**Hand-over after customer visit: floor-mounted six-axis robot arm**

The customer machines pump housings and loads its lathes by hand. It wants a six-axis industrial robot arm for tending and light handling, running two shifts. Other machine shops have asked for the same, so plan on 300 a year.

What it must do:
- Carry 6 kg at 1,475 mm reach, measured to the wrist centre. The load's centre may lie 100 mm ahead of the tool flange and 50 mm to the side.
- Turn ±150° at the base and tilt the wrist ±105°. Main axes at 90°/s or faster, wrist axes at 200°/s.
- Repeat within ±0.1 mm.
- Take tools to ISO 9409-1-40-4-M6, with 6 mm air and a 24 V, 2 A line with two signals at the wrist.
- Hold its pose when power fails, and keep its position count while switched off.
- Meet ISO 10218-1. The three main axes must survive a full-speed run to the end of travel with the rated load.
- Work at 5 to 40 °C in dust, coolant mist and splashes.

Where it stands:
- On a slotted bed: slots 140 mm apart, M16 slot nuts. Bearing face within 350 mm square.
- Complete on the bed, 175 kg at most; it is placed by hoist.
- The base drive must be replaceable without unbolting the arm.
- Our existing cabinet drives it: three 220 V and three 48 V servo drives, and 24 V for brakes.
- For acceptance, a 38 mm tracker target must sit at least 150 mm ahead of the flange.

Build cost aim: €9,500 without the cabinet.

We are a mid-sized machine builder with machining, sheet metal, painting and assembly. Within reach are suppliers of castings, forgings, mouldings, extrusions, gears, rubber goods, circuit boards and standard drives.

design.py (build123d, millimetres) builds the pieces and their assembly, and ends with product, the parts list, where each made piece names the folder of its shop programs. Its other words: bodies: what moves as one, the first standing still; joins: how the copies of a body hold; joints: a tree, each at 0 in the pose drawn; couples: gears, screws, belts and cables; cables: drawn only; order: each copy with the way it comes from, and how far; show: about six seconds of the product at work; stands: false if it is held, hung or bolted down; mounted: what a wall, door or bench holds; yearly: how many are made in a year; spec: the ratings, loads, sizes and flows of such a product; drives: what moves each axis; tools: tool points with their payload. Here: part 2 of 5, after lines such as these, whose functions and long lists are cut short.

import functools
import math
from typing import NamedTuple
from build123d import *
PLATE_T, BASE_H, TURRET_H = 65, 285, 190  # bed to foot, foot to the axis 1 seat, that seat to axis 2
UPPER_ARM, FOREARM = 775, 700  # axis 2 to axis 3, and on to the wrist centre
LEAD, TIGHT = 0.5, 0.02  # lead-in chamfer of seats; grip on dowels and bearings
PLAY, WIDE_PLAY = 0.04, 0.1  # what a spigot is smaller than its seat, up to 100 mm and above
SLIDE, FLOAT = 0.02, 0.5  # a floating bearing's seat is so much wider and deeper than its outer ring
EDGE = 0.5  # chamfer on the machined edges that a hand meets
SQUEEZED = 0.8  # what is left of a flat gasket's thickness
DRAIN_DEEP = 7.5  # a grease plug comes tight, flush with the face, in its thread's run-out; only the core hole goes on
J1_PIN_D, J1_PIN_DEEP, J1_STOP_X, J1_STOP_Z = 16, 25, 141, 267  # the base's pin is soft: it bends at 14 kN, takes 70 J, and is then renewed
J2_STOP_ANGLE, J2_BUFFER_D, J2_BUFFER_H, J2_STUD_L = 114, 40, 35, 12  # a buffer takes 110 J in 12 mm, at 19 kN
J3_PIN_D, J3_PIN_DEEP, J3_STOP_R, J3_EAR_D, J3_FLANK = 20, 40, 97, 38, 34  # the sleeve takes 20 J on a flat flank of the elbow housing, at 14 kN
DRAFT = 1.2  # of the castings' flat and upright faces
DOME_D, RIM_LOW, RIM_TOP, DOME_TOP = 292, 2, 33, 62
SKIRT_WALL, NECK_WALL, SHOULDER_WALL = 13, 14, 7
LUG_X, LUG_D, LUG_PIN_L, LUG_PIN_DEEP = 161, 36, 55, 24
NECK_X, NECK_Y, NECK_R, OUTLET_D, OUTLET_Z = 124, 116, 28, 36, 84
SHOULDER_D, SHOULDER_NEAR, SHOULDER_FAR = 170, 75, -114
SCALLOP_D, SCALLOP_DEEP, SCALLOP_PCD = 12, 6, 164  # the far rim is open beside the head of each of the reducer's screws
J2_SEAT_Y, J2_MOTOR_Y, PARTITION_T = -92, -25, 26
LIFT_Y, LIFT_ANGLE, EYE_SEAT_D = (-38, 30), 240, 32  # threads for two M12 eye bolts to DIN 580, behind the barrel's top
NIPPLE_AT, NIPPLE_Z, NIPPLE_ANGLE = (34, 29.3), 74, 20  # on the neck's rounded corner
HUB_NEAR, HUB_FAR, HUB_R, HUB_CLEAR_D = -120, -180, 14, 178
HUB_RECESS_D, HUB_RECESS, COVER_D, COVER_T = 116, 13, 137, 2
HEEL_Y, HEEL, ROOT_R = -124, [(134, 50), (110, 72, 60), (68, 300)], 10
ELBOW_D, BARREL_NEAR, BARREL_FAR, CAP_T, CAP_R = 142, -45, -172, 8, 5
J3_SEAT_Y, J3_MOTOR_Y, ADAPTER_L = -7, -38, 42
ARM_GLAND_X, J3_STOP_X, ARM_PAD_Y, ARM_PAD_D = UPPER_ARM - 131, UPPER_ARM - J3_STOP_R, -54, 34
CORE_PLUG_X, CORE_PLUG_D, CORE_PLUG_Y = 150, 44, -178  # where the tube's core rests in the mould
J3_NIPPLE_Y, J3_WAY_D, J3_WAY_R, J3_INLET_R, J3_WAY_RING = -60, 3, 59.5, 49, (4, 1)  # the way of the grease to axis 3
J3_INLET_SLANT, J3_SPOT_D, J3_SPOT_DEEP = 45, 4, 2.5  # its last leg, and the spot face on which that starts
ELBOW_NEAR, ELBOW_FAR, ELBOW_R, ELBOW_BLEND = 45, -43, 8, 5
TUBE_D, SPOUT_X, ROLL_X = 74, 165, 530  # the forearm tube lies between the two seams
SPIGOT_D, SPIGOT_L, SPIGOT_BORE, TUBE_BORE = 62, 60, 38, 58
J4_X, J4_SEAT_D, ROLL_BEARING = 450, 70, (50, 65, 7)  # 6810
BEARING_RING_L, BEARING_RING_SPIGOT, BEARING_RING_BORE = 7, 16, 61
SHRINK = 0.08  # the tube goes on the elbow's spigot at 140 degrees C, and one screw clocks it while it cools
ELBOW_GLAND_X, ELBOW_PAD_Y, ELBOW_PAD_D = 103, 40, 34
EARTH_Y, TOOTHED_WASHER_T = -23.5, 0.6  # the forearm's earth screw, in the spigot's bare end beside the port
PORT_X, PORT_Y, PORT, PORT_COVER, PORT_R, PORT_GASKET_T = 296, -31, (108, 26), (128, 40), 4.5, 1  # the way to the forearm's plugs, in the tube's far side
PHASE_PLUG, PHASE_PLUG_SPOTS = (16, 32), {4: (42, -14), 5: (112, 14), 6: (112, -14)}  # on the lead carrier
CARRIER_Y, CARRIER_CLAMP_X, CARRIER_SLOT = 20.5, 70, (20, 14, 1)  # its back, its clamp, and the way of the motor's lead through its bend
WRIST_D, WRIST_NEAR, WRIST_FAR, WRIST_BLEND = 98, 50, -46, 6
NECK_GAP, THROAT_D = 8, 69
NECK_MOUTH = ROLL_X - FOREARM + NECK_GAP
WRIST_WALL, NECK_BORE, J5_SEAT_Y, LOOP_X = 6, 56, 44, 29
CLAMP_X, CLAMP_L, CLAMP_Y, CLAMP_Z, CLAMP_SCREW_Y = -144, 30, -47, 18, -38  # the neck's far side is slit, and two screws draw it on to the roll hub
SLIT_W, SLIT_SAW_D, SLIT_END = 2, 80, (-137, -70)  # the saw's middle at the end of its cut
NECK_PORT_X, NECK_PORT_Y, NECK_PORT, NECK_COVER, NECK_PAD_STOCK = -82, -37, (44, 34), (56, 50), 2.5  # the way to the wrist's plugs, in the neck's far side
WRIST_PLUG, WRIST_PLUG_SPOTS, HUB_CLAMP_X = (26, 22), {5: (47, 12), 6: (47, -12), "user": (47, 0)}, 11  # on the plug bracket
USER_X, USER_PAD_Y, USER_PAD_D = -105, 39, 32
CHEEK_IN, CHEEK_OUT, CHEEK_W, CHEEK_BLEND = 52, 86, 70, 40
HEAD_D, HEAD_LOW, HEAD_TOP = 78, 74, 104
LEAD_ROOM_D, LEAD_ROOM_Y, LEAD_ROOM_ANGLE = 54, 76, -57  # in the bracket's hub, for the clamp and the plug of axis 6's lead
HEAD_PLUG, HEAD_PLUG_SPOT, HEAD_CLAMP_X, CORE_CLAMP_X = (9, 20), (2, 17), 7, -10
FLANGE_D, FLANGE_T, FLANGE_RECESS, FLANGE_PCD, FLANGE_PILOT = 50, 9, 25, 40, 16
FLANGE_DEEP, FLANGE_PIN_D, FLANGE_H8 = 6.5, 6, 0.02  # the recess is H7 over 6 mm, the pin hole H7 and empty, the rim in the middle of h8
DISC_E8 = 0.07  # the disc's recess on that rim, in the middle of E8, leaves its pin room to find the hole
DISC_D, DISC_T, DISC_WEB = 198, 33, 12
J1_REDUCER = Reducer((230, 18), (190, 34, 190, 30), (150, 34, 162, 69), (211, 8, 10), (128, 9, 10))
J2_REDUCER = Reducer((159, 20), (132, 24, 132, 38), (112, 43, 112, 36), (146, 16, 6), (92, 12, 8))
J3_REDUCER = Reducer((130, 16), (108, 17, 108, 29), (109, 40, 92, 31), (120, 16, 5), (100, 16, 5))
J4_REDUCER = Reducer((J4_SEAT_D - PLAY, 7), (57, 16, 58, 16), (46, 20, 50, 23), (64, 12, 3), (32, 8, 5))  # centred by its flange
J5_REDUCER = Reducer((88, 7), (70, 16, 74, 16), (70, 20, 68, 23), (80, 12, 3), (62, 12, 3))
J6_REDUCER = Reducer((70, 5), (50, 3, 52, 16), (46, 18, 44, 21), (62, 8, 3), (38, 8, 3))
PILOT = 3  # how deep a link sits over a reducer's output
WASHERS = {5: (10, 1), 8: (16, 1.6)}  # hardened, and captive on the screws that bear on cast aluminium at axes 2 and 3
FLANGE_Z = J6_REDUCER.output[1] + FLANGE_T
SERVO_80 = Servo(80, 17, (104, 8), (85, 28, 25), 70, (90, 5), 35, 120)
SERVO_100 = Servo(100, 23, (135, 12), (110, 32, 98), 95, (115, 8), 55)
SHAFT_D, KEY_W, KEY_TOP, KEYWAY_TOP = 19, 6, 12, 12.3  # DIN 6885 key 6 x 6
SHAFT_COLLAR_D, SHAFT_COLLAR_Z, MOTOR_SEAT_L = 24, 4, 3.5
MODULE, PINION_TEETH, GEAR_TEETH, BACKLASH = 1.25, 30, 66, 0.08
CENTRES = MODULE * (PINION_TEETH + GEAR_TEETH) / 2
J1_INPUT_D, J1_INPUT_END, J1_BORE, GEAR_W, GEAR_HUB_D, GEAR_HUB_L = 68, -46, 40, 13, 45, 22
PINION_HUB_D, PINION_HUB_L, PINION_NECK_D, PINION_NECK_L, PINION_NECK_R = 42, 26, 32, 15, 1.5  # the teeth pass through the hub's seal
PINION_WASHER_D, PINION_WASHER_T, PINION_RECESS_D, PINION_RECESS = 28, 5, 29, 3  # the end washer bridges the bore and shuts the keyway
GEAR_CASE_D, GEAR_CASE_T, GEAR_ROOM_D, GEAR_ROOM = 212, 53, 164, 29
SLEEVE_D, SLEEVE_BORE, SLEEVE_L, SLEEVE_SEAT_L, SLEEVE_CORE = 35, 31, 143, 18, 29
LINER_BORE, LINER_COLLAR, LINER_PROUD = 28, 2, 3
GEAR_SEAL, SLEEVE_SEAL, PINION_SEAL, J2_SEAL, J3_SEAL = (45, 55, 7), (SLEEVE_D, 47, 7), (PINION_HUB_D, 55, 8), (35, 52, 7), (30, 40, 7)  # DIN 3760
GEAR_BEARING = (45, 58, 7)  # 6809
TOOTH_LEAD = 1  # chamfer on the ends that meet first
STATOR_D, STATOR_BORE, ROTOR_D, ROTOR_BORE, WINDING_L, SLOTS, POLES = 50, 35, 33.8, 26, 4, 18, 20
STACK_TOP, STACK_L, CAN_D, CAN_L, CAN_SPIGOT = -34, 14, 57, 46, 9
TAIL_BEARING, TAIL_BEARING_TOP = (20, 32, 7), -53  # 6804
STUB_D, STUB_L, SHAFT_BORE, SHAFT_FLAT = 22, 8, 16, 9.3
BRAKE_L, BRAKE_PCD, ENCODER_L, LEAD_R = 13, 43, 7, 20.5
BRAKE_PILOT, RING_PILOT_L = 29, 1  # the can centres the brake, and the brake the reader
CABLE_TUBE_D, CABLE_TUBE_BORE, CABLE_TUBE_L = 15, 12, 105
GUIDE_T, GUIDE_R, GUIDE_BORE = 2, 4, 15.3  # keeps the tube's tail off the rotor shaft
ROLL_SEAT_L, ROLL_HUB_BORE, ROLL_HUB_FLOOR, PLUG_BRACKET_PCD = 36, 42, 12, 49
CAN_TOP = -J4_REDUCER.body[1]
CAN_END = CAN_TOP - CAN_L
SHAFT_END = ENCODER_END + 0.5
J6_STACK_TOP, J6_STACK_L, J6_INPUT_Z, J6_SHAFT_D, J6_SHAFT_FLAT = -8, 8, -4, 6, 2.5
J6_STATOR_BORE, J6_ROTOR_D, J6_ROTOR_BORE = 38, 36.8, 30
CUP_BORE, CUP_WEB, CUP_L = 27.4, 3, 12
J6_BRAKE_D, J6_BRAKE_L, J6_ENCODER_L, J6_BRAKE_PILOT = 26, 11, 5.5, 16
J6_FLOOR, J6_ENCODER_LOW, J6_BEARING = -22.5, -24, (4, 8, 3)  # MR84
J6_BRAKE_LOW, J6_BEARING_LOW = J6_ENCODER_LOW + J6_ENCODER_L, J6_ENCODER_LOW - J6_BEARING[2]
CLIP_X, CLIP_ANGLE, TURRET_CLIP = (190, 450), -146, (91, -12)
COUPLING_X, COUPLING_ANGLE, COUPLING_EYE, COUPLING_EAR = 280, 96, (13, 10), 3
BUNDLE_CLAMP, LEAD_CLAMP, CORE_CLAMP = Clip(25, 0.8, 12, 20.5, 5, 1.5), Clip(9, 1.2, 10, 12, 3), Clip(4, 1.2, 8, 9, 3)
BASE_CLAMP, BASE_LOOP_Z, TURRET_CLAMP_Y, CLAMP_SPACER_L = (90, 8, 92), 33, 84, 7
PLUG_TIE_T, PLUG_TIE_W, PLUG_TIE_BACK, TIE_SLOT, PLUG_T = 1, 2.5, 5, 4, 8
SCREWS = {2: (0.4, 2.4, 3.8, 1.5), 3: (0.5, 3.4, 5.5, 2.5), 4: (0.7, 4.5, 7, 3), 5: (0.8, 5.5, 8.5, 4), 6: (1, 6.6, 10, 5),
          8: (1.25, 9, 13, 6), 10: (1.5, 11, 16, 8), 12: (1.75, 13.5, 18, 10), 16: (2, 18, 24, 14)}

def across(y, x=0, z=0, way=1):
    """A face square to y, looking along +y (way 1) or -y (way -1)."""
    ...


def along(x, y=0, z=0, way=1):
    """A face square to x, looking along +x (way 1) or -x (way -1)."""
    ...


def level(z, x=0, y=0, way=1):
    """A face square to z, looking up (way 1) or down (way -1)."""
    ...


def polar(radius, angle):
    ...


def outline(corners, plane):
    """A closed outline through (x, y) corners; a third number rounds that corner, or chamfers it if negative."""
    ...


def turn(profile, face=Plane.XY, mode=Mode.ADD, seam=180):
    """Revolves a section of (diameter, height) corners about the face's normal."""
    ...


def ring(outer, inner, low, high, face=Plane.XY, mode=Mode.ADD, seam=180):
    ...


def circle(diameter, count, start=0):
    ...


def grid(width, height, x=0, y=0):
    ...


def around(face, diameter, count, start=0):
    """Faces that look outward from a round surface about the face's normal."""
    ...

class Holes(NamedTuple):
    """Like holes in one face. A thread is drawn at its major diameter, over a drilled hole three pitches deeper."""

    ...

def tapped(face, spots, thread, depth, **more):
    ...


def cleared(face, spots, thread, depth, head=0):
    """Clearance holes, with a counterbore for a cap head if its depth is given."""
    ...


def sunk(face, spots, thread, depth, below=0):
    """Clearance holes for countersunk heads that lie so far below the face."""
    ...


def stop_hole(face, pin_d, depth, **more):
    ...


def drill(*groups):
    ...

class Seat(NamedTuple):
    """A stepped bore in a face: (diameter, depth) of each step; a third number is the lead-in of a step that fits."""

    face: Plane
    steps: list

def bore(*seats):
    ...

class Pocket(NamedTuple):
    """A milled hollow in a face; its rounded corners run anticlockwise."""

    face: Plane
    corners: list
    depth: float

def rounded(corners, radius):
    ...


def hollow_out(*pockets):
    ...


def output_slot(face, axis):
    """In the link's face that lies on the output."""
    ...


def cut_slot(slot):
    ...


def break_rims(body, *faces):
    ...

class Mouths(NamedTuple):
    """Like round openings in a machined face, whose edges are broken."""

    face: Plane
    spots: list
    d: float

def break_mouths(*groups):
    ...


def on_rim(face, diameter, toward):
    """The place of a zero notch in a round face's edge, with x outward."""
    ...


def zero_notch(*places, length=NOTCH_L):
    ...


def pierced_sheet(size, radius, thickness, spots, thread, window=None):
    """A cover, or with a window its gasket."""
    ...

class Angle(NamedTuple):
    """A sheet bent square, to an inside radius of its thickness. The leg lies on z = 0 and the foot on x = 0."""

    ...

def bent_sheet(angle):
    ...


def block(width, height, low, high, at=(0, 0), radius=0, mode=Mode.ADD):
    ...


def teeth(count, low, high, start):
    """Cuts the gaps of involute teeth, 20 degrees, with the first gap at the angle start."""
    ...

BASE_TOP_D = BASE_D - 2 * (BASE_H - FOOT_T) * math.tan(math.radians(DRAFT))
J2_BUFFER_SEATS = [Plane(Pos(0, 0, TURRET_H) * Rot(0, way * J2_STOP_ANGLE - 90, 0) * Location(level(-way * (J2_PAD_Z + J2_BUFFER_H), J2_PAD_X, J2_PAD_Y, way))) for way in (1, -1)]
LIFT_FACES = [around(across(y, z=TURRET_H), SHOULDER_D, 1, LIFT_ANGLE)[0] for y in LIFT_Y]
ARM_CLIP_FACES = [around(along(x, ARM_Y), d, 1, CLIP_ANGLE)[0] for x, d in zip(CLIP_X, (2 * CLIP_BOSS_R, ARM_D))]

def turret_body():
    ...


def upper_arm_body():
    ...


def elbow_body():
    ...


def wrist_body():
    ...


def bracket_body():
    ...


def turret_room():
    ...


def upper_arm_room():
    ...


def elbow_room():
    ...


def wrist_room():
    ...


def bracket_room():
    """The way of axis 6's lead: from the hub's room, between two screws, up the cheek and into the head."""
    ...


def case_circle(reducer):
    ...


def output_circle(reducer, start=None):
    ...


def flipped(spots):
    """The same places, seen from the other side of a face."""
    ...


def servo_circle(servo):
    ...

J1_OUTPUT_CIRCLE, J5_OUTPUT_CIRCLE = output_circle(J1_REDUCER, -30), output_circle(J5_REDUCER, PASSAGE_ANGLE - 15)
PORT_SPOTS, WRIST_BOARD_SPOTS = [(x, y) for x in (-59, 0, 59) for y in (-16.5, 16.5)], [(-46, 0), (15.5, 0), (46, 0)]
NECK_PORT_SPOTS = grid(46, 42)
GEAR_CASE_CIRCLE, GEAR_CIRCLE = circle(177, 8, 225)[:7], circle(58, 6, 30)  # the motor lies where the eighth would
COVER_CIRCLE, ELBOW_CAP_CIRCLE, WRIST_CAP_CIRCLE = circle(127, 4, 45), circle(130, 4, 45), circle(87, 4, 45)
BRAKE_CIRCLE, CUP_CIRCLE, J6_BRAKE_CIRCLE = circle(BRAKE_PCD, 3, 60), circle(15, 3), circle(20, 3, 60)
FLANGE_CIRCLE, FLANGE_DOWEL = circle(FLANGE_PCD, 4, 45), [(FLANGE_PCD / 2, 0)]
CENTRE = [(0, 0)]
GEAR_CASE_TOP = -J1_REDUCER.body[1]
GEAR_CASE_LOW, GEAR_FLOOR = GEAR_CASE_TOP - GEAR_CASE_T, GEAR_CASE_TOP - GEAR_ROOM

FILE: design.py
GEAR_BEARING_LOW = GEAR_FLOOR - GEAR_BEARING[2]
GEAR_SEAL_LOW = GEAR_BEARING_LOW - FLOAT - GEAR_SEAL[2] - 0.5
GEAR_CASE_OUTSIDE = [(GEAR_CASE_D, GEAR_CASE_LOW, -1), (GEAR_CASE_D, GEAR_CASE_TOP + PILOT, -LEAD)]
GEAR_CASE_INSIDE = [(J1_REDUCER.body[0], GEAR_CASE_TOP + PILOT, -LEAD), (J1_REDUCER.body[0], GEAR_CASE_TOP), (GEAR_ROOM_D, GEAR_CASE_TOP), (GEAR_ROOM_D, GEAR_FLOOR),
                    (GEAR_BEARING[1] + SLIDE, GEAR_FLOOR, -1), (GEAR_BEARING[1] + SLIDE, GEAR_BEARING_LOW - FLOAT), (GEAR_SEAL[1], GEAR_BEARING_LOW - FLOAT, -0.3), (GEAR_SEAL[1], GEAR_SEAL_LOW),
                    (GEAR_HUB_D + 3, GEAR_SEAL_LOW), (GEAR_HUB_D + 3, GEAR_SEAL_LOW - 3), (J1_BORE, GEAR_SEAL_LOW - 3), (J1_BORE, GEAR_CASE_LOW)]
GEAR_CASE_MOTOR_SEAT = Seat(level(GEAR_CASE_LOW, -CENTRES, way=-1), [(SERVO_80.pilot, MOTOR_SEAT_L, LEAD), (PINION_SEAL[1], MOTOR_SEAT_L + PINION_SEAL[2], LEAD),
                                                                     (PINION_HUB_D + 1, GEAR_CASE_T - GEAR_ROOM + 1)])
GEAR_CASE_MOTOR_SCREWS = tapped(GEAR_CASE_MOTOR_SEAT.face, servo_circle(SERVO_80), 5, 10)
GEAR_CASE_SCREWS = cleared(level(GEAR_CASE_LOW, way=-1), GEAR_CASE_CIRCLE, 6, GEAR_CASE_T + 1, 6.5)
GEAR_CASE_DRAIN = tapped(GEAR_CASE_SCREWS.face, [(0, -70)], 6, DRAIN_DEEP)  # toward the hatch
GEAR_CASE_DRAIN_WAY = Holes(GEAR_CASE_DRAIN.face, GEAR_CASE_DRAIN.spots, 5, GEAR_CASE_T - GEAR_ROOM + 2)

# The loop bracket hangs under the gear case, with the standing clamp of axis 1's lines on the side of the connector box
LOOP_DROP, LOOP_BRACKET_X, LOOP_BRACKET_Y = BASE_H + GEAR_CASE_LOW - BASE_CLAMP[2], BASE_CLAMP[0] - BUNDLE_CLAMP.reach, BASE_CLAMP[1] - BUNDLE_CLAMP.height
LOOP_BRACKET = Angle(3, 28, LOOP_DROP + 8, [(14, 7), (14, 46, 6)], cleared(along(3), [(0, 19), (0, 37)], 6, 4), cleared(level(3), [(LOOP_DROP, 0)], 5, 4))
GEAR_CASE_BRACKET_SCREWS = tapped(GEAR_CASE_SCREWS.face, [(LOOP_BRACKET_X, z - LOOP_BRACKET_Y) for _, z in LOOP_BRACKET.foot_screws.spots], 6, 15)


def make_gear_case():
    with BuildPart() as case:
        turn(GEAR_CASE_OUTSIDE + GEAR_CASE_INSIDE)
        bore(GEAR_CASE_MOTOR_SEAT)
        drill(GEAR_CASE_MOTOR_SCREWS, GEAR_CASE_SCREWS, GEAR_CASE_DRAIN_WAY, GEAR_CASE_DRAIN, GEAR_CASE_BRACKET_SCREWS)
    return case.part


def make_loop_bracket():
    return bent_sheet(LOOP_BRACKET)


GEAR_TOP = J1_INPUT_END + PILOT
GEAR_LOW, SLEEVE_SEAL_LOW = GEAR_TOP - GEAR_W, J1_INPUT_END - SLEEVE_SEAL[2]
GEAR_D, PINION_D = MODULE * (GEAR_TEETH + 2), MODULE * (PINION_TEETH + 2)
GEAR_OUTSIDE = [(GEAR_HUB_D, GEAR_LOW - GEAR_HUB_L, -1), (GEAR_HUB_D, GEAR_FLOOR), (GEAR_HUB_D + 3.5, GEAR_FLOOR), (GEAR_HUB_D + 3.5, GEAR_LOW, LEAD),
                (GEAR_D, GEAR_LOW, -TOOTH_LEAD), (GEAR_D, GEAR_TOP)]
GEAR_INSIDE = [(J1_INPUT_D, GEAR_TOP, -LEAD), (J1_INPUT_D, J1_INPUT_END, LEAD), (SLEEVE_SEAL[1], J1_INPUT_END, -LEAD), (SLEEVE_SEAL[1], SLEEVE_SEAL_LOW, LEAD),
               (J1_BORE - 1, SLEEVE_SEAL_LOW), (J1_BORE - 1, GEAR_LOW - GEAR_HUB_L)]
GEAR_SCREWS = cleared(level(GEAR_LOW, way=-1), GEAR_CIRCLE, 5, GEAR_W)
PINION_LOW = GEAR_CASE_LOW + SHAFT_COLLAR_Z
PINION_TOP = PINION_LOW + PINION_HUB_L + GEAR_W
PINION_SEAT, PINION_NECK_TOP = PINION_TOP - PINION_RECESS, PINION_TOP - GEAR_W
PINION_NECK_LOW = PINION_NECK_TOP - PINION_NECK_L
PINION_OUTSIDE = [(PINION_HUB_D, PINION_LOW, -1), (PINION_HUB_D, PINION_NECK_LOW, -1), (PINION_NECK_D, PINION_NECK_LOW, PINION_NECK_R),
                  (PINION_NECK_D, PINION_NECK_TOP, PINION_NECK_R), (PINION_D, PINION_NECK_TOP), (PINION_D, PINION_TOP, -TOOTH_LEAD)]
PINION_INSIDE = [(PINION_RECESS_D, PINION_TOP), (PINION_RECESS_D, PINION_SEAT, LEAD), (SHAFT_D, PINION_SEAT), (SHAFT_D, PINION_LOW, -LEAD)]


def make_centre_gear():
    with BuildPart() as gear:
        turn(GEAR_OUTSIDE + GEAR_INSIDE)
        teeth(GEAR_TEETH, GEAR_LOW, GEAR_TOP, 0)
        drill(GEAR_SCREWS)
    return gear.part


def make_pinion():
    with BuildPart() as pinion:
        turn(PINION_OUTSIDE + PINION_INSIDE)
        teeth(PINION_TEETH, PINION_NECK_TOP - PINION_NECK_R, PINION_TOP, 180 / PINION_TEETH)
        block(KEYWAY_TOP, KEY_W, PINION_LOW, PINION_TOP, (KEYWAY_TOP / 2, 0), mode=Mode.SUBTRACT)
    return pinion.part


# The sleeve is bonded into the turret, and the seal in the centre gear runs on it: no grease reaches the cables
SLEEVE_OUTSIDE = [(SLEEVE_D, -SLEEVE_L, -1), (SLEEVE_D, 0, -LEAD)]
SLEEVE_INSIDE = [(SLEEVE_BORE, 0, -LEAD), (SLEEVE_BORE, -SLEEVE_L, -LEAD)]
# A slippery liner keeps them off its steel; the liner's collar is caught between the sleeve and the turret
LINER_OUTSIDE = [(SLEEVE_BORE - 0.2, -SLEEVE_L - LINER_PROUD, -0.3), (SLEEVE_BORE - 0.2, 0), (SLEEVE_D - 0.2, 0), (SLEEVE_D - 0.2, LINER_COLLAR)]
LINER_INSIDE = [(LINER_BORE, LINER_COLLAR, 1.5), (LINER_BORE, -SLEEVE_L - LINER_PROUD, 0.8)]


def make_cable_sleeve():
    with BuildPart() as sleeve:
        turn(SLEEVE_OUTSIDE + SLEEVE_INSIDE)
    return sleeve.part


def make_sleeve_liner():
    with BuildPart() as liner:
        turn(LINER_OUTSIDE + LINER_INSIDE)
    return liner.part


# ---- Turret
J1_FACE = J1_REDUCER.output[1]
J1_DEEP = 4 + PILOT
TURRET_J1_SEAT = Seat(level(J1_FACE - J1_DEEP, way=-1), [(J1_REDUCER.body[2] + 6, J1_DEEP - PILOT), (J1_REDUCER.output[0], J1_DEEP, LEAD),
                                                         (SLEEVE_D + 0.1, J1_DEEP + SLEEVE_SEAT_L + LINER_COLLAR, LEAD), (SLEEVE_BORE + 1, J1_DEEP + SLEEVE_SEAT_L + 6)])
J2_DEEP = J2_SEAT_Y - SHOULDER_FAR
J2_WALL = J2_MOTOR_Y - PARTITION_T - SHOULDER_FAR
TURRET_J2_SEAT = Seat(across(SHOULDER_FAR, z=TURRET_H, way=-1), [(J2_REDUCER.flange[0] + 2, J2_DEEP), (J2_REDUCER.body[0], J2_DEEP + J2_REDUCER.body[1] + 1, LEAD),
                                                                 (118, J2_WALL), (J2_SEAL[1], J2_WALL + J2_SEAL[2], LEAD), (42, J2_WALL + PARTITION_T - 3)])
TURRET_MOTOR_SEAT = Seat(across(J2_MOTOR_Y + 4, z=TURRET_H), [(140, 4), (SERVO_100.pilot, 7.1, LEAD)])  # the motor's O-ring lies on the floor of the pilot
TURRET_OUTLET = Seat(across(NECK_Y / 2 + 8, z=OUTLET_Z), [(OUTLET_D + 5, 10), (OUTLET_D, 10 + NECK_WALL)])
TURRET_BUFFER_STUDS = [tapped(seat, CENTRE, 8, J2_STUD_L + 2) for seat in J2_BUFFER_SEATS]
TURRET_EYE_SEATS = [Seat(face, [(EYE_SEAT_D, 2)]) for face in LIFT_FACES]
TURRET_EYE_THREADS = [tapped(face.offset(-2), CENTRE, 12, depth) for face, depth in zip(LIFT_FACES, (23, 16))]
TURRET_EYE_MOUTHS = [mouth for thread in TURRET_EYE_THREADS for mouth in (Mouths(thread.face.offset(3 * EDGE), CENTRE, EYE_SEAT_D), Mouths(thread.face, CENTRE, thread.d))]
TURRET_SLOT = output_slot(level(J1_FACE, way=-1), "J1")
TURRET_UNDERSIDE, TURRET_MOUTH = level(RIM_LOW, way=-1), Mouths(across(SHOULDER_NEAR, z=TURRET_H), CENTRE, SHOULDER_D - 2 * SHOULDER_WALL)
TURRET_ZEROS = on_rim(TURRET_UNDERSIDE, BASE_TOP_D, (0, -1, 0)), on_rim(TURRET_J2_SEAT.face, SHOULDER_D, (-1, 0, 0))
TURRET_J1_SCREWS = tapped(level(J1_FACE, way=-1), J1_OUTPUT_CIRCLE, 10, 17)
TURRET_PIN = stop_hole(level(RIM_LOW, LUG_X, way=-1), J1_PIN_D, LUG_PIN_DEEP, flat=True)
TURRET_J2_SCREWS = tapped(across(J2_SEAT_Y, z=TURRET_H, way=-1), case_circle(J2_REDUCER), 6, 17)
TURRET_SCALLOPS = Holes(TURRET_J2_SEAT.face, circle(SCALLOP_PCD, J2_REDUCER.case_screws[1], 180 / J2_REDUCER.case_screws[1]), SCALLOP_D, SCALLOP_DEEP, flat=True)
TURRET_MOTOR_SCREWS = tapped(across(J2_MOTOR_Y, z=TURRET_H), servo_circle(SERVO_100), 8, 15)
DOME = level(DOME_TOP).rotated((0, DRAFT, 0))
TURRET_CLIP_SCREW = tapped(DOME, [TURRET_CLIP], 5, 11)
TURRET_CLAMP_SCREW = tapped(DOME, [(BUNDLE_CLAMP.reach, TURRET_CLAMP_Y)], 5, 11)

# Grease goes in at a nipple on one side of each cycloidal reducer and out at a plug on the other. Axis 1: down the neck's wall to the carrier
# and out of the gear case, with a vent beside the nipple. Axes 2 and 3: in on the motor's side, and out of the middle of the driven hub
J1_GREASE = [tapped(around(level(NIPPLE_Z, way * NIPPLE_AT[0], NIPPLE_AT[1]), 2 * NECK_R, 1, 90 - way * NIPPLE_ANGLE)[0], CENTRE, 6, 7.5) for way in (1, -1)]
J2_GREASE = tapped(around(across(J2_SEAT_Y + 39, z=TURRET_H), SHOULDER_D, 1, 180)[0], CENTRE, 6, 12)
TURRET_NIPPLES, TURRET_VENT = (J1_GREASE[0], J2_GREASE), J1_GREASE[1]
J1_GREASE_SPOTS = [tuple(holes.face.offset(-8.5).origin)[:2] for holes in J1_GREASE]
TURRET_GREASE_WAYS = [Holes(level(J1_FACE, way=-1), flipped(J1_GREASE_SPOTS), 4.5, NIPPLE_Z - J1_FACE), Holes(J2_GREASE.face, CENTRE, 5, 30)]


def make_turret():
    with BuildPart() as turret:
        add(turret_body())
        break_rims(turret, TURRET_UNDERSIDE, TURRET_MOUTH.face, TURRET_J2_SEAT.face)
        add(turret_room(), mode=Mode.SUBTRACT)
        break_mouths(TURRET_MOUTH)
        bore(TURRET_J1_SEAT, TURRET_J2_SEAT, TURRET_MOTOR_SEAT, TURRET_OUTLET, *TURRET_EYE_SEATS)
        drill(TURRET_J1_SCREWS, TURRET_PIN, TURRET_J2_SCREWS, TURRET_MOTOR_SCREWS, TURRET_CLIP_SCREW, *TURRET_BUFFER_STUDS, *TURRET_EYE_THREADS)
        drill(*J1_GREASE, J2_GREASE, *TURRET_GREASE_WAYS, TURRET_CLAMP_SCREW, TURRET_SCALLOPS)
        cut_slot(TURRET_SLOT)
        break_mouths(*TURRET_EYE_MOUTHS)
        zero_notch(*TURRET_ZEROS)
    return turret.part


# ---- Upper arm
J2_DROP = HUB_NEAR - (J2_SEAT_Y - J2_REDUCER.output[1])
HUB_FLOOR = HUB_NEAR - J2_DROP - HUB_FAR - HUB_RECESS
HUB_LIP = ROOT_R - math.sqrt(ROOT_R ** 2 - (ROOT_R - (HUB_CLEAR_D - SHOULDER_D) / 2) ** 2)  # the root's radius runs right round the hub's rim
ADAPTER_Y = J3_SEAT_Y - ADAPTER_L
ARM_J2_SEAT = Seat(across(HUB_NEAR), [(J2_REDUCER.body[2] + 4, J2_DROP - PILOT), (J2_REDUCER.output[0], J2_DROP, LEAD)])
ARM_COVER_SEAT = Seat(across(HUB_FAR, way=-1), [(COVER_D + 1, COVER_T), (HUB_RECESS_D, HUB_RECESS)])
ARM_J3_SEAT = Seat(across(BARREL_NEAR, UPPER_ARM), [(J3_REDUCER.flange[0], BARREL_NEAR - ADAPTER_Y, LEAD), (J3_REDUCER.body[0], 28)])
ARM_CAP_SEAT = Seat(across(BARREL_FAR, UPPER_ARM, way=-1), [(118, 18, LEAD)])
ARM_PLUG_SEAT = Seat(across(CORE_PLUG_Y, CORE_PLUG_X, way=-1), [(CORE_PLUG_D, 17, LEAD)])
ARM_GLAND_SEAT = Seat(across(BARREL_NEAR, ARM_GLAND_X), [(ARM_PAD_D + 2, BARREL_NEAR - ARM_PAD_Y)])
ARM_J2_SCREWS = cleared(across(HUB_FAR + HUB_RECESS, way=-1), output_circle(J2_REDUCER), 8, HUB_FLOOR + 1)
ARM_COVER_SCREWS = tapped(across(HUB_FAR + COVER_T, way=-1), COVER_CIRCLE, 4, 10)
ARM_J3_SCREWS = tapped(across(ADAPTER_Y, UPPER_ARM), case_circle(J3_REDUCER), 5, 14)
ARM_CAP_SCREWS = tapped(ARM_CAP_SEAT.face, ELBOW_CAP_CIRCLE, 4, 10)
ARM_GLAND = tapped(across(ARM_PAD_Y, ARM_GLAND_X), CENTRE, 20, 16, fine=1.5)
ARM_STOP = stop_hole(across(BARREL_NEAR, J3_STOP_X), J3_PIN_D, J3_PIN_DEEP)
ARM_SLOT, ARM_COVER_MOUTH = output_slot(across(HUB_NEAR - J2_DROP), "J2"), Mouths(ARM_COVER_SEAT.face, CENTRE, ARM_COVER_SEAT.steps[0][0])
ARM_DRAIN, ARM_DRAIN_WAY = tapped(ARM_J2_SCREWS.face, CENTRE, 6, 10), Holes(ARM_J2_SCREWS.face, CENTRE, 5, HUB_FLOOR + 1)
ARM_NIPPLE = tapped(level(ELBOW_D / 2, UPPER_ARM, J3_NIPPLE_Y), CENTRE, 6, 9)
ARM_GREASE_WAY = Holes(ARM_J3_SCREWS.face, [(0, -J3_WAY_R)], J3_WAY_D, ADAPTER_Y - J3_NIPPLE_Y)
ARM_ZEROS = on_rim(ARM_J2_SEAT.face.offset(HUB_LIP), SHOULDER_D, (0, 0, 1)), on_rim(ARM_J3_SEAT.face, ELBOW_D, (0, 0, 1))
ARM_CLIP_SCREWS = [tapped(face, CENTRE, 5, 8) for face in ARM_CLIP_FACES]


def make_upper_arm():
    with BuildPart() as arm:
        add(upper_arm_body())
        break_rims(arm, ARM_J3_SEAT.face, ARM_CAP_SEAT.face, ARM_PLUG_SEAT.face)
        add(upper_arm_room(), mode=Mode.SUBTRACT)
        # The tube overhangs the turret's barrel
        turn([(0, HUB_NEAR), (HUB_CLEAR_D, HUB_NEAR, ROOT_R), (HUB_CLEAR_D, 0), (0, 0)], across(0), Mode.SUBTRACT)
        bore(ARM_J2_SEAT, ARM_COVER_SEAT, ARM_J3_SEAT, ARM_CAP_SEAT, ARM_PLUG_SEAT, ARM_GLAND_SEAT)
        drill(ARM_J2_SCREWS, ARM_DRAIN, ARM_COVER_SCREWS, ARM_J3_SCREWS, ARM_CAP_SCREWS, ARM_GLAND, ARM_STOP, *ARM_CLIP_SCREWS)
        drill(ARM_DRAIN_WAY, ARM_NIPPLE, ARM_GREASE_WAY)
        cut_slot(ARM_SLOT)
        break_mouths(ARM_COVER_MOUTH)
        zero_notch(*ARM_ZEROS)
    return arm.part


def make_shoulder_cover():
    with BuildPart() as cover:
        with BuildSketch():
            Circle(COVER_D / 2)
            with Locations(*COVER_CIRCLE):
                Circle(SCREWS[4][1] / 2, mode=Mode.SUBTRACT)
        extrude(amount=COVER_T)
    return cover.part


# ---- Caps on the far side: their seat is z = 0, with a spigot and its O-ring below it
CAP_SPIGOT, CAP_CORD, CAP_GROOVE = 6, 1.5, (-4.2, -2.2)


def cap_outside(diameter, seat):
    return [(seat - WIDE_PLAY, -CAP_SPIGOT, -LEAD), (seat - WIDE_PLAY, 0), (diameter, 0), (diameter, CAP_T, CAP_R)]


def cap_inside(seat, wall):
    return [(0, CAP_T), (0, CAP_T - wall), (seat - 6, CAP_T - wall), (seat - 6, -CAP_SPIGOT)]


def cap_groove_d(seat):
    return seat - 2 * SQUEEZED * CAP_CORD


WRIST_CAP_SEAT = Seat(across(WRIST_FAR, way=-1), [(78, 13, LEAD)])
ELBOW_CAP_FIT, WRIST_CAP_FIT = ARM_CAP_SEAT.steps[0][0], WRIST_CAP_SEAT.steps[0][0]
ELBOW_CAP_RING, WRIST_CAP_RING = ((seat - 2 * CAP_CORD, CAP_CORD) for seat in (ELBOW_CAP_FIT, WRIST_CAP_FIT))
ELBOW_CAP_OUTSIDE, ELBOW_CAP_INSIDE = cap_outside(ELBOW_D, ELBOW_CAP_FIT), cap_inside(ELBOW_CAP_FIT, 3)
WRIST_CAP_OUTSIDE, WRIST_CAP_INSIDE = cap_outside(WRIST_D, WRIST_CAP_FIT), cap_inside(WRIST_CAP_FIT, CAP_T)

ELBOW_CAP_SCREWS = cleared(level(CAP_T), ELBOW_CAP_CIRCLE, 4, CAP_T + 1, 4)
WRIST_CAP_SCREWS = cleared(level(CAP_T), WRIST_CAP_CIRCLE, 3, CAP_T + 1, 4)
WRIST_CAP_GLANDS = tapped(level(CAP_T), [(0, 0), (LOOP_X, 0)], 12, CAP_T + 3, fine=1.5)


def make_elbow_cap():
    with BuildPart() as cap:
        turn(ELBOW_CAP_OUTSIDE + ELBOW_CAP_INSIDE)
        ring(ELBOW_CAP_FIT, cap_groove_d(ELBOW_CAP_FIT), *CAP_GROOVE, mode=Mode.SUBTRACT)
        drill(ELBOW_CAP_SCREWS)
    return cap.part


def make_wrist_cap():
    with BuildPart() as cap:
        turn(WRIST_CAP_OUTSIDE + WRIST_CAP_INSIDE)
        ring(WRIST_CAP_FIT, cap_groove_d(WRIST_CAP_FIT), *CAP_GROOVE, mode=Mode.SUBTRACT)
        drill(WRIST_CAP_SCREWS, WRIST_CAP_GLANDS)
    return cap.part


# ---- Elbow adapter, in the reducer's heights
J3_MOTOR_Z, J3_FLOOR = J3_MOTOR_Y - J3_SEAT_Y, -J3_REDUCER.body[1] - 1
ADAPTER_OUTSIDE = [(J3_REDUCER.flange[0] - WIDE_PLAY, -ADAPTER_L, -LEAD), (J3_REDUCER.flange[0] - WIDE_PLAY, 0, -LEAD)]
ADAPTER_INSIDE = [(J3_REDUCER.body[0], 0, -LEAD), (J3_REDUCER.body[0], J3_FLOOR), (J3_SEAL[1], J3_FLOOR, -LEAD), (J3_SEAL[1], J3_FLOOR - J3_SEAL[2]),
                  (36, J3_FLOOR - J3_SEAL[2]), (36, J3_MOTOR_Z + MOTOR_SEAT_L), (SERVO_80.pilot, J3_MOTOR_Z + MOTOR_SEAT_L), (SERVO_80.pilot, J3_MOTOR_Z, -LEAD),
                  (J3_REDUCER.body[0], J3_MOTOR_Z), (J3_REDUCER.body[0], -ADAPTER_L)]
ADAPTER_SCREWS = cleared(level(0), case_circle(J3_REDUCER), 5, ADAPTER_L + 0.3)
ADAPTER_MOTOR_SCREWS = tapped(level(J3_MOTOR_Z, way=-1), servo_circle(SERVO_80), 5, 9.3, flat=True)  # blind, short of the grease
# Grease comes from the arm's nipple across the seat, where an O-ring seals it, up the rim between two screws and aslant to the floor
ADAPTER_GREASE_WAY = Holes(level(-ADAPTER_L, way=-1), [(0, J3_WAY_R)], J3_WAY_D, ADAPTER_L + J3_FLOOR - (J3_WAY_R - J3_INLET_R) + 2,
                           head=(J3_WAY_RING[0] + 2 * J3_WAY_RING[1], SQUEEZED * J3_WAY_RING[1]))
INLET_AT = Plane((0, -J3_INLET_R, J3_FLOOR), x_dir=(1, 0, 0), z_dir=(0, *polar(1, 90 - J3_INLET_SLANT)))
ADAPTER_SPOT_FACE = Holes(INLET_AT.offset(J3_SPOT_DEEP), CENTRE, J3_SPOT_D, 2 * J3_SPOT_DEEP, flat=True)
ADAPTER_GREASE_INLET = Holes(INLET_AT.offset(-J3_SPOT_DEEP), CENTRE, J3_WAY_D - 0.5, (J3_WAY_R - J3_INLET_R) / math.sin(math.radians(J3_INLET_SLANT)) - J3_SPOT_DEEP)


def make_elbow_adapter():
    with BuildPart() as adapter:
        turn(ADAPTER_OUTSIDE + ADAPTER_INSIDE)
        drill(ADAPTER_SCREWS, ADAPTER_MOTOR_SCREWS, ADAPTER_GREASE_WAY, ADAPTER_SPOT_FACE, ADAPTER_GREASE_INLET)
    return adapter.part


# ---- Elbow housing and forearm tube
J3_DEEP = J3_SEAT_Y + J3_REDUCER.output[1] - ELBOW_FAR
ELBOW_SEAT = Seat(across(ELBOW_FAR, way=-1), [(J3_REDUCER.flange[0] + 1.5, J3_DEEP - PILOT), (J3_REDUCER.output[0], J3_DEEP, LEAD)])
ELBOW_SCREWS = Holes(across(ELBOW_NEAR), output_circle(J3_REDUCER), SCREWS[5][1], 13, head=(WASHERS[5][0] + 0.5, 6))
ELBOW_SLOT, ELBOW_DRAIN = output_slot(ELBOW_SEAT.face.offset(-J3_DEEP), "J3"), tapped(ELBOW_SCREWS.face, CENTRE, 6, DRAIN_DEEP)
ELBOW_DRAIN_WAY = Holes(ELBOW_DRAIN.face, CENTRE, 5, 14)
ELBOW_GLAND = tapped(across(ELBOW_PAD_Y, ELBOW_GLAND_X), CENTRE, 20, 14, fine=1.5)
ELBOW_TUBE_SCREW = tapped(across(-SPIGOT_D / 2, SPOUT_X + SPIGOT_L / 2, way=-1), CENTRE, 5, 14)
ELBOW_EARTH_SCREW = tapped(along(SPOUT_X + SPIGOT_L, EARTH_Y), CENTRE, 5, 11)
ELBOW_MOUTH, ELBOW_SCREW_MOUTHS = Mouths(ELBOW_SEAT.face, CENTRE, ELBOW_SEAT.steps[0][0]), Mouths(ELBOW_SCREWS.face, ELBOW_SCREWS.spots, ELBOW_SCREWS.head[0])
ELBOW_ZERO = on_rim(ELBOW_SEAT.face, ELBOW_D, (0, 0, 1))
FLUSH = 0.5  # how far a countersunk head lies below a round surface
TUBE_L = ROLL_X - SPOUT_X
TUBE_OUTSIDE = [(TUBE_D, 0, -LEAD), (TUBE_D, TUBE_L, -LEAD)]
TUBE_INSIDE = [(J4_SEAT_D, TUBE_L, -LEAD), (J4_SEAT_D, J4_X - SPOUT_X), (TUBE_BORE, J4_X - SPOUT_X),
               (TUBE_BORE, SPIGOT_L + 1), (SPIGOT_D, SPIGOT_L + 1), (SPIGOT_D, 0, -LEAD)]
TUBE_J4_SCREWS = tapped(level(J4_X - SPOUT_X), case_circle(J4_REDUCER), 3, 9)
TUBE_SCREW = sunk(along(-TUBE_D / 2, z=SPIGOT_L / 2, way=-1), CENTRE, 5, 7, FLUSH)
PORT_FACE, PORT_DEEP = Plane((PORT_Y, 0, PORT_X - SPOUT_X), x_dir=(0, 0, 1), z_dir=(-1, 0, 0)), TUBE_D / 2 + PORT_Y
TUBE_FLAT = Pocket(PORT_FACE.offset(PORT_DEEP), rounded(grid(PORT_COVER[0] + 1, PORT_COVER[1] + 14), 6.5), PORT_DEEP)
TUBE_PORT, TUBE_PORT_SCREWS = Pocket(PORT_FACE, rounded(grid(*PORT), PORT_R), 6), tapped(PORT_FACE, PORT_SPOTS, 3, 9.5)
TUBE_ZERO = on_rim(level(TUBE_L), TUBE_D, (0, -1, 0))
TUBE_COUPLING_SCREW = tapped(around(level(COUPLING_X - SPOUT_X), TUBE_D, 1, COUPLING_ANGLE)[0], CENTRE, 4, 10)


def make_elbow_housing():
    with BuildPart() as housing:
        add(elbow_body())
        break_rims(housing, ELBOW_SEAT.face, along(SPOUT_X), ELBOW_GLAND.face)
        add(elbow_room(), mode=Mode.SUBTRACT)
        bore(ELBOW_SEAT)
        drill(ELBOW_SCREWS, ELBOW_DRAIN_WAY, ELBOW_DRAIN, ELBOW_GLAND, ELBOW_TUBE_SCREW, ELBOW_EARTH_SCREW)
        cut_slot(ELBOW_SLOT)
        break_mouths(ELBOW_MOUTH, ELBOW_SCREW_MOUTHS)
        zero_notch(ELBOW_ZERO)
    return housing.part


def make_forearm_tube():
    with BuildPart() as tube:
        turn(TUBE_OUTSIDE + TUBE_INSIDE)
        hollow_out(TUBE_FLAT, TUBE_PORT)
        drill(TUBE_J4_SCREWS, TUBE_SCREW, TUBE_PORT_SCREWS, TUBE_COUPLING_SCREW)
        zero_notch(TUBE_ZERO)
    return tube.part


# The bearing ring is pressed into the tube's mouth with the gauge blade in both their notches, and a puller takes it by its inner end
BEARING_RING_OUTSIDE = [(J4_SEAT_D + SHRINK, -BEARING_RING_SPIGOT, -1), (J4_SEAT_D + SHRINK, 0), (TUBE_D, 0), (TUBE_D, BEARING_RING_L, -LEAD)]
ROLL_BEARING_LOW = BEARING_RING_L - 1 - ROLL_BEARING[2]
BEARING_RING_INSIDE = [(ROLL_BEARING[1] + SLIDE, BEARING_RING_L, -LEAD), (ROLL_BEARING[1] + SLIDE, ROLL_BEARING_LOW - FLOAT), (BEARING_RING_BORE, ROLL_BEARING_LOW - FLOAT),
                       (BEARING_RING_BORE, -BEARING_RING_SPIGOT)]
BEARING_RING_ZERO = on_rim(level(BEARING_RING_L), TUBE_D, (0, -1, 0))


def make_bearing_ring():
    with BuildPart() as holder:
        turn(BEARING_RING_OUTSIDE + BEARING_RING_INSIDE)
        zero_notch(BEARING_RING_ZERO, length=BEARING_RING_L)
    return holder.part


def make_port_cover():
    return pierced_sheet(PORT_COVER, PORT_R, COVER_T, PORT_SPOTS + WRIST_BOARD_SPOTS, 3)


def make_port_gasket():
    return pierced_sheet(PORT_COVER, PORT_R, PORT_GASKET_T, PORT_SPOTS, 3, TUBE_PORT)


# ---- Hollow drive of axes 4 and 5, in the reducer's heights
STACK_LOW, TAIL_BEARING_LOW, STUB_TOP = STACK_TOP - STACK_L, TAIL_BEARING_TOP - TAIL_BEARING[2], CAN_TOP - CAN_SPIGOT
CAN_OUTSIDE = [(CAN_D, CAN_END, -LEAD), (CAN_D, CAN_TOP, -LEAD)]
CAN_INSIDE = [(STATOR_D, CAN_TOP, -LEAD), (STATOR_D, STACK_LOW), (STATOR_D - 3, STACK_LOW), (STATOR_D - 3, TAIL_BEARING_TOP), (TAIL_BEARING[1] + SLIDE, TAIL_BEARING_TOP, -LEAD),
              (TAIL_BEARING[1] + SLIDE, TAIL_BEARING_LOW - FLOAT), (BRAKE_PILOT, TAIL_BEARING_LOW - FLOAT), (BRAKE_PILOT, CAN_END, -0.3)]
CAN_BRAKE_SCREWS = tapped(level(CAN_END, way=-1), BRAKE_CIRCLE, 3, 10)
CAN_LEAD_HOLE = Holes(level(CAN_END, way=-1), [(LEAD_R, 0)], 5, 10)
CAN_SCREWS = [sunk(face, CENTRE, 3, 4.5, 0.2) for face in around(level(CAN_TOP - 5), CAN_D, 4, 45)]
ROTOR_SHAFT_OUTSIDE = [(TAIL_BEARING[0], SHAFT_END, -LEAD), (TAIL_BEARING[0], TAIL_BEARING_TOP), (23, TAIL_BEARING_TOP), (23, STACK_LOW - 1), (ROTOR_BORE - PLAY, STACK_LOW - 1, -LEAD),
                       (ROTOR_BORE - PLAY, STACK_TOP), (32, STACK_TOP), (32, STUB_TOP - 1)]
ROTOR_SHAFT_INSIDE = [(STUB_D, STUB_TOP - 1, -LEAD), (STUB_D, STUB_TOP - STUB_L), (SHAFT_BORE, STUB_TOP - STUB_L), (SHAFT_BORE, SHAFT_END)]
ROTOR_SET_SCREWS = [tapped(face, CENTRE, 3, 6.5) for face in around(level(STACK_TOP + 4), 32, 4)[:2]]
J4_FACE, HUB_SEAT, HUB_JOURNAL = J4_REDUCER.output[1], ROLL_X + NECK_GAP - J4_X, ROLL_X + ROLL_BEARING_LOW - J4_X
HUB_LOW, HUB_SHOULDER, HUB_TOP = J4_FACE - PILOT, HUB_JOURNAL + ROLL_BEARING[2], HUB_SEAT + ROLL_SEAT_L
ROLL_HUB_OUTSIDE = [(SPIGOT_D - PLAY, HUB_TOP, -LEAD), (SPIGOT_D - PLAY, HUB_SEAT), (ROLL_BEARING[0] + 4, HUB_SEAT), (ROLL_BEARING[0] + 4, HUB_SHOULDER), (ROLL_BEARING[0], HUB_SHOULDER),
                    (ROLL_BEARING[0], HUB_JOURNAL - 1), (ROLL_BEARING[0] - 0.4, HUB_JOURNAL - 2), (ROLL_BEARING[0] - 0.4, HUB_LOW)]
ROLL_HUB_INSIDE = [(J4_REDUCER.output[0], HUB_LOW, -LEAD), (J4_REDUCER.output[0], J4_FACE), (20, J4_FACE), (20, J4_FACE + ROLL_HUB_FLOOR),
                   (ROLL_HUB_BORE, J4_FACE + ROLL_HUB_FLOOR), (ROLL_HUB_BORE, HUB_TOP, -LEAD)]
ROLL_HUB_SCREWS = cleared(level(J4_FACE + ROLL_HUB_FLOOR), output_circle(J4_REDUCER), 5, ROLL_HUB_FLOOR + 0.5)
ROLL_HUB_NECK_SCREW = tapped(across(SPIGOT_D / 2, z=HUB_SEAT + ROLL_SEAT_L / 2), CENTRE, 5, 13)
ROLL_HUB_BRACKET_SCREWS = tapped(level(HUB_TOP), circle(PLUG_BRACKET_PCD, 4, -45)[:2], 3, 8)
ROLL_HUB_SLOT = output_slot(level(J4_FACE, way=-1), "J4")


def make_motor_can():
    with BuildPart() as can:
        turn(CAN_OUTSIDE + CAN_INSIDE)
        drill(CAN_BRAKE_SCREWS, CAN_LEAD_HOLE, *CAN_SCREWS)
    return can.part


def make_rotor_shaft():
    with BuildPart() as shaft:
        turn(ROTOR_SHAFT_OUTSIDE + ROTOR_SHAFT_INSIDE)
        drill(*ROTOR_SET_SCREWS)
        block(4, 20, SHAFT_END, CAN_END + 1, (SHAFT_FLAT + 2, 0), mode=Mode.SUBTRACT)  # drives the brake's hub and the encoder's ring
    return shaft.part


def make_cable_tube():
    with BuildPart() as tube:
        ring(CABLE_TUBE_D, CABLE_TUBE_BORE, -CABLE_TUBE_L, 0)
    return tube.part


GUIDE_CORNERS = rounded(circle(BRAKE_PCD + 4 * GUIDE_R, 3, 60), GUIDE_R)


def make_tube_guide():
    with BuildPart() as guide:
        extrude(outline(GUIDE_CORNERS, Plane.XY), GUIDE_T)
        drill(Holes(level(GUIDE_T), CENTRE, GUIDE_BORE, GUIDE_T + 1), cleared(level(GUIDE_T), BRAKE_CIRCLE, 3, GUIDE_T + 1))
    return guide.part


def make_roll_hub():
    with BuildPart() as hub:
        turn(ROLL_HUB_OUTSIDE + ROLL_HUB_INSIDE)
        drill(ROLL_HUB_SCREWS, ROLL_HUB_NECK_SCREW, ROLL_HUB_BRACKET_SCREWS)
        cut_slot(ROLL_HUB_SLOT)
    return hub.part


# ---- The leads through axis 4 twist between two clamps, and the fixed halves of their plugs are tied down behind these.
# The lead carrier sits on two screws of the brake and faces the forearm's port; the plug bracket sits on the roll hub and faces the neck's
def tie_slots(plug_spots):
    """One on the inner side of each plug that stands at an edge."""
    return [(x - PLUG_TIE_BACK, y - math.copysign((PLUG_T + TIE_SLOT) / 2, y)) for x, y in plug_spots.values() if y]


LEAD_CARRIER = Angle(2, 36, 120, [(23, 5, 1), (23, 14.5, 4), (10, 14.5, 2), (6, 11.5, 2)], cleared(along(2), [(z, CARRIER_Y - y) for y, z in BRAKE_CIRCLE[::2]], 3, 3),
                     cleared(level(2), [(CARRIER_CLAMP_X, LEAD_CLAMP.reach)], 3, 3), tie_slots(PHASE_PLUG_SPOTS))
PLUG_BRACKET = Angle(2, 32, 52, [(21.5, 5, 1), (21.5, 16, 4)], cleared(along(2), [(z, y - LEAD_CLAMP.height) for y, z in ROLL_HUB_BRACKET_SCREWS.spots], 3, 3),
                     cleared(level(2), [(HUB_CLAMP_X, LEAD_CLAMP.reach)], 3, 3), tie_slots(WRIST_PLUG_SPOTS))


def make_lead_carrier():
    with BuildPart() as carrier:
        add(bent_sheet(LEAD_CARRIER))
        block(2 * CARRIER_SLOT[0], CARRIER_SLOT[1], 0, LEAD_CARRIER.knee, radius=CARRIER_SLOT[2], mode=Mode.SUBTRACT)
    return carrier.part


def make_plug_bracket():
    return bent_sheet(PLUG_BRACKET)


# ---- Wrist housing and bracket
WRIST_NECK_SEAT = Seat(along(NECK_MOUTH, way=-1), [(SPIGOT_D, ROLL_SEAT_L, LEAD), (SPIGOT_D - 3, ROLL_SEAT_L + 7)])
WRIST_J5_SEAT = Seat(across(WRIST_NEAR), [(J5_REDUCER.flange[0] + 1, WRIST_NEAR - J5_SEAT_Y), (J5_REDUCER.body[0], WRIST_NEAR - J5_SEAT_Y + 17, LEAD)])
WRIST_J5_SCREWS = tapped(across(J5_SEAT_Y), case_circle(J5_REDUCER), 3, 9)
WRIST_CAP_THREADS = tapped(WRIST_CAP_SEAT.face, WRIST_CAP_CIRCLE, 3, 7)
WRIST_USER_SOCKET = tapped(across(USER_PAD_Y, USER_X), CENTRE, 20, 16, fine=1.5)
WRIST_NECK_SCREW = sunk(level(TUBE_D / 2, NECK_MOUTH + ROLL_SEAT_L / 2), CENTRE, 5, 7, FLUSH)  # clocks the neck on the hub
CLAMP_SPOTS = [(CLAMP_X + way * 7, CLAMP_SCREW_Y) for way in (-1, 1)]
WRIST_CLAMP_SCREWS = cleared(level(CLAMP_Z), CLAMP_SPOTS, 6, CLAMP_Z - SLIT_W / 2, 6.5)
WRIST_CLAMP_THREADS = tapped(level(-SLIT_W / 2), CLAMP_SPOTS, 6, CLAMP_Z + 1)
NECK_PORT_FACE = across(NECK_PORT_Y, NECK_PORT_X, way=-1)
WRIST_FLAT = Pocket(NECK_PORT_FACE.offset(NECK_PAD_STOCK), rounded(grid(NECK_COVER[0] + 4, NECK_COVER[1] + 16), 6.5), NECK_PAD_STOCK)
WRIST_PORT, WRIST_PORT_SCREWS = Pocket(NECK_PORT_FACE, rounded(grid(*NECK_PORT), 6.5), 17), tapped(NECK_PORT_FACE, NECK_PORT_SPOTS, 3, 7)
WRIST_ZEROS = on_rim(WRIST_NECK_SEAT.face, TUBE_D, (0, 0, -1)), on_rim(WRIST_J5_SEAT.face, WRIST_D, (0, 0, -1))
J5_DEEP = J5_SEAT_Y + J5_REDUCER.output[1] - CHEEK_IN
BRACKET_J5_SEAT = Seat(across(CHEEK_IN, way=-1), [(J5_REDUCER.flange[0] + 1, 4), (J5_REDUCER.body[2] + 2, J5_DEEP - PILOT), (J5_REDUCER.output[0], J5_DEEP, LEAD),
                                                  (LEAD_ROOM_D, LEAD_ROOM_Y - CHEEK_IN)])
BRACKET_J6_SEAT = Seat(along(HEAD_TOP), [(STATOR_D, J6_STACK_L - J6_STACK_TOP, LEAD), (STATOR_D - 3, -J6_FLOOR),
                                         (J6_BRAKE_D, -J6_ENCODER_LOW, 0.3), (J6_BEARING[1] + SLIDE, FLOAT - J6_BEARING_LOW, 0.3)])
BRACKET_J5_SCREWS = cleared(across(CHEEK_OUT), J5_OUTPUT_CIRCLE, 3, 23, 3.5)
BRACKET_J6_SCREWS = tapped(along(HEAD_TOP), case_circle(J6_REDUCER), 3, 8)
BRAKE_SCREW_FLUSH = 0.3
BRACKET_BRAKE_SCREWS = sunk(along(HEAD_LOW, way=-1), J6_BRAKE_CIRCLE, 2, HEAD_TOP + J6_ENCODER_LOW - HEAD_LOW + 0.5, BRAKE_SCREW_FLUSH)
BRACKET_SLOT = output_slot(BRACKET_J5_SEAT.face.offset(-J5_DEEP), "J5")
LEAD_ROOM = Plane(Location(across(LEAD_ROOM_Y, way=-1)) * Rot(0, 0, LEAD_ROOM_ANGLE))
BRACKET_CLAMP_SCREWS = tapped(LEAD_ROOM, [(CORE_CLAMP_X, -CORE_CLAMP.reach), (HEAD_CLAMP_X, HEAD_PLUG_SPOT[1] - LEAD_CLAMP.reach)], 3, 6)
BRACKET_ZEROS = on_rim(BRACKET_J5_SEAT.face, WRIST_D, (0, 0, -1)), on_rim(BRACKET_J6_SEAT.face, HEAD_D, (0, -1, 0))


def make_wrist_housing():
    with BuildPart() as housing:
        add(wrist_body())
        break_rims(housing, WRIST_J5_SEAT.face, WRIST_CAP_SEAT.face, WRIST_NECK_SEAT.face, WRIST_USER_SOCKET.face)
        add(wrist_room(), mode=Mode.SUBTRACT)
        bore(WRIST_NECK_SEAT, WRIST_J5_SEAT, WRIST_CAP_SEAT)
        hollow_out(WRIST_FLAT, WRIST_PORT)
        drill(WRIST_J5_SCREWS, WRIST_CAP_THREADS, WRIST_USER_SOCKET, WRIST_NECK_SCREW, WRIST_CLAMP_SCREWS, WRIST_CLAMP_THREADS, WRIST_PORT_SCREWS)
        zero_notch(*WRIST_ZEROS)
        with BuildSketch():
            SlotCenterPoint((NECK_MOUTH, SLIT_END[1]), SLIT_END, SLIT_SAW_D)
        extrude(amount=SLIT_W / 2, both=True, mode=Mode.SUBTRACT)
    return housing.part


def make_neck_cover():
    return pierced_sheet(NECK_COVER, PORT_R, COVER_T, NECK_PORT_SPOTS, 3)


def make_neck_gasket():
    return pierced_sheet(NECK_COVER, PORT_R, PORT_GASKET_T, NECK_PORT_SPOTS, 3, WRIST_PORT)


def make_wrist_bracket():
    with BuildPart() as bracket:
        add(bracket_body())
        add(bracket_room(), mode=Mode.SUBTRACT)
        bore(BRACKET_J5_SEAT, BRACKET_J6_SEAT)
        drill(BRACKET_J5_SCREWS, BRACKET_J6_SCREWS, BRACKET_BRAKE_SCREWS, BRACKET_CLAMP_SCREWS)
        cut_slot(BRACKET_SLOT)
        zero_notch(*BRACKET_ZEROS)
    return bracket.part


# ---- Axis 6, the tool flange and the fixture, in the reducer's heights
CUP_OUTSIDE = [(J6_ROTOR_BORE - PLAY, J6_INPUT_Z - CUP_L, -0.3), (J6_ROTOR_BORE - PLAY, J6_STACK_TOP), (J6_ROTOR_BORE + 3, J6_STACK_TOP), (J6_ROTOR_BORE + 3, J6_INPUT_Z)]
CUP_INSIDE = [(J6_SHAFT_D, J6_INPUT_Z), (J6_SHAFT_D, J6_INPUT_Z - CUP_WEB), (CUP_BORE, J6_INPUT_Z - CUP_WEB), (CUP_BORE, J6_INPUT_Z - CUP_L)]
CUP_SCREWS = sunk(level(J6_INPUT_Z - CUP_WEB, way=-1), CUP_CIRCLE, 3, CUP_WEB + 1)
J6_FACE = J6_REDUCER.output[1]
FLANGE_OUTSIDE = [(0, J6_FACE - 2), (FLANGE_PILOT - PLAY, J6_FACE - 2, -LEAD), (FLANGE_PILOT - PLAY, J6_FACE), (FLANGE_D - FLANGE_H8, J6_FACE), (FLANGE_D - FLANGE_H8, FLANGE_Z, -LEAD)]
FLANGE_INSIDE = [(FLANGE_RECESS, FLANGE_Z, -LEAD), (FLANGE_RECESS, FLANGE_Z - FLANGE_DEEP), (0, FLANGE_Z - FLANGE_DEEP)]
FLANGE_SCREWS = cleared(level(FLANGE_Z), output_circle(J6_REDUCER), 3, FLANGE_T + 1, 3.5)
FLANGE_THREADS = tapped(level(FLANGE_Z), FLANGE_CIRCLE, 6, FLANGE_T + 2)
FLANGE_PIN = Holes(level(FLANGE_Z), FLANGE_DOWEL, FLANGE_PIN_D, FLANGE_T + 1, "reamed")
FLANGE_SLOT, FLANGE_ZERO = output_slot(level(J6_FACE, way=-1), "J6"), on_rim(level(J6_FACE, way=-1), FLANGE_D, (-1, 0, 0))
DISC_TOP = FLANGE_Z + DISC_WEB
DISC_LOW = DISC_TOP - DISC_T
DISC_OUTSIDE = [(0, DISC_TOP), (DISC_D, DISC_TOP, -1), (DISC_D, DISC_LOW, -1)]
DISC_INSIDE = [(76, DISC_LOW, -LEAD), (76, FLANGE_Z - 5), (FLANGE_D + DISC_E8, FLANGE_Z - 5, -LEAD), (FLANGE_D + DISC_E8, FLANGE_Z), (0, FLANGE_Z)]
DISC_SCREWS = cleared(level(DISC_TOP), FLANGE_CIRCLE, 6, DISC_WEB + 1, 6.5)
DISC_PIN = Holes(level(FLANGE_Z, way=-1), FLANGE_DOWEL, FLANGE_PIN_D - TIGHT, 7, "reamed")
DISC_ROD_THREAD = tapped(level(DISC_TOP), CENTRE, 8, DISC_WEB + 2.5)
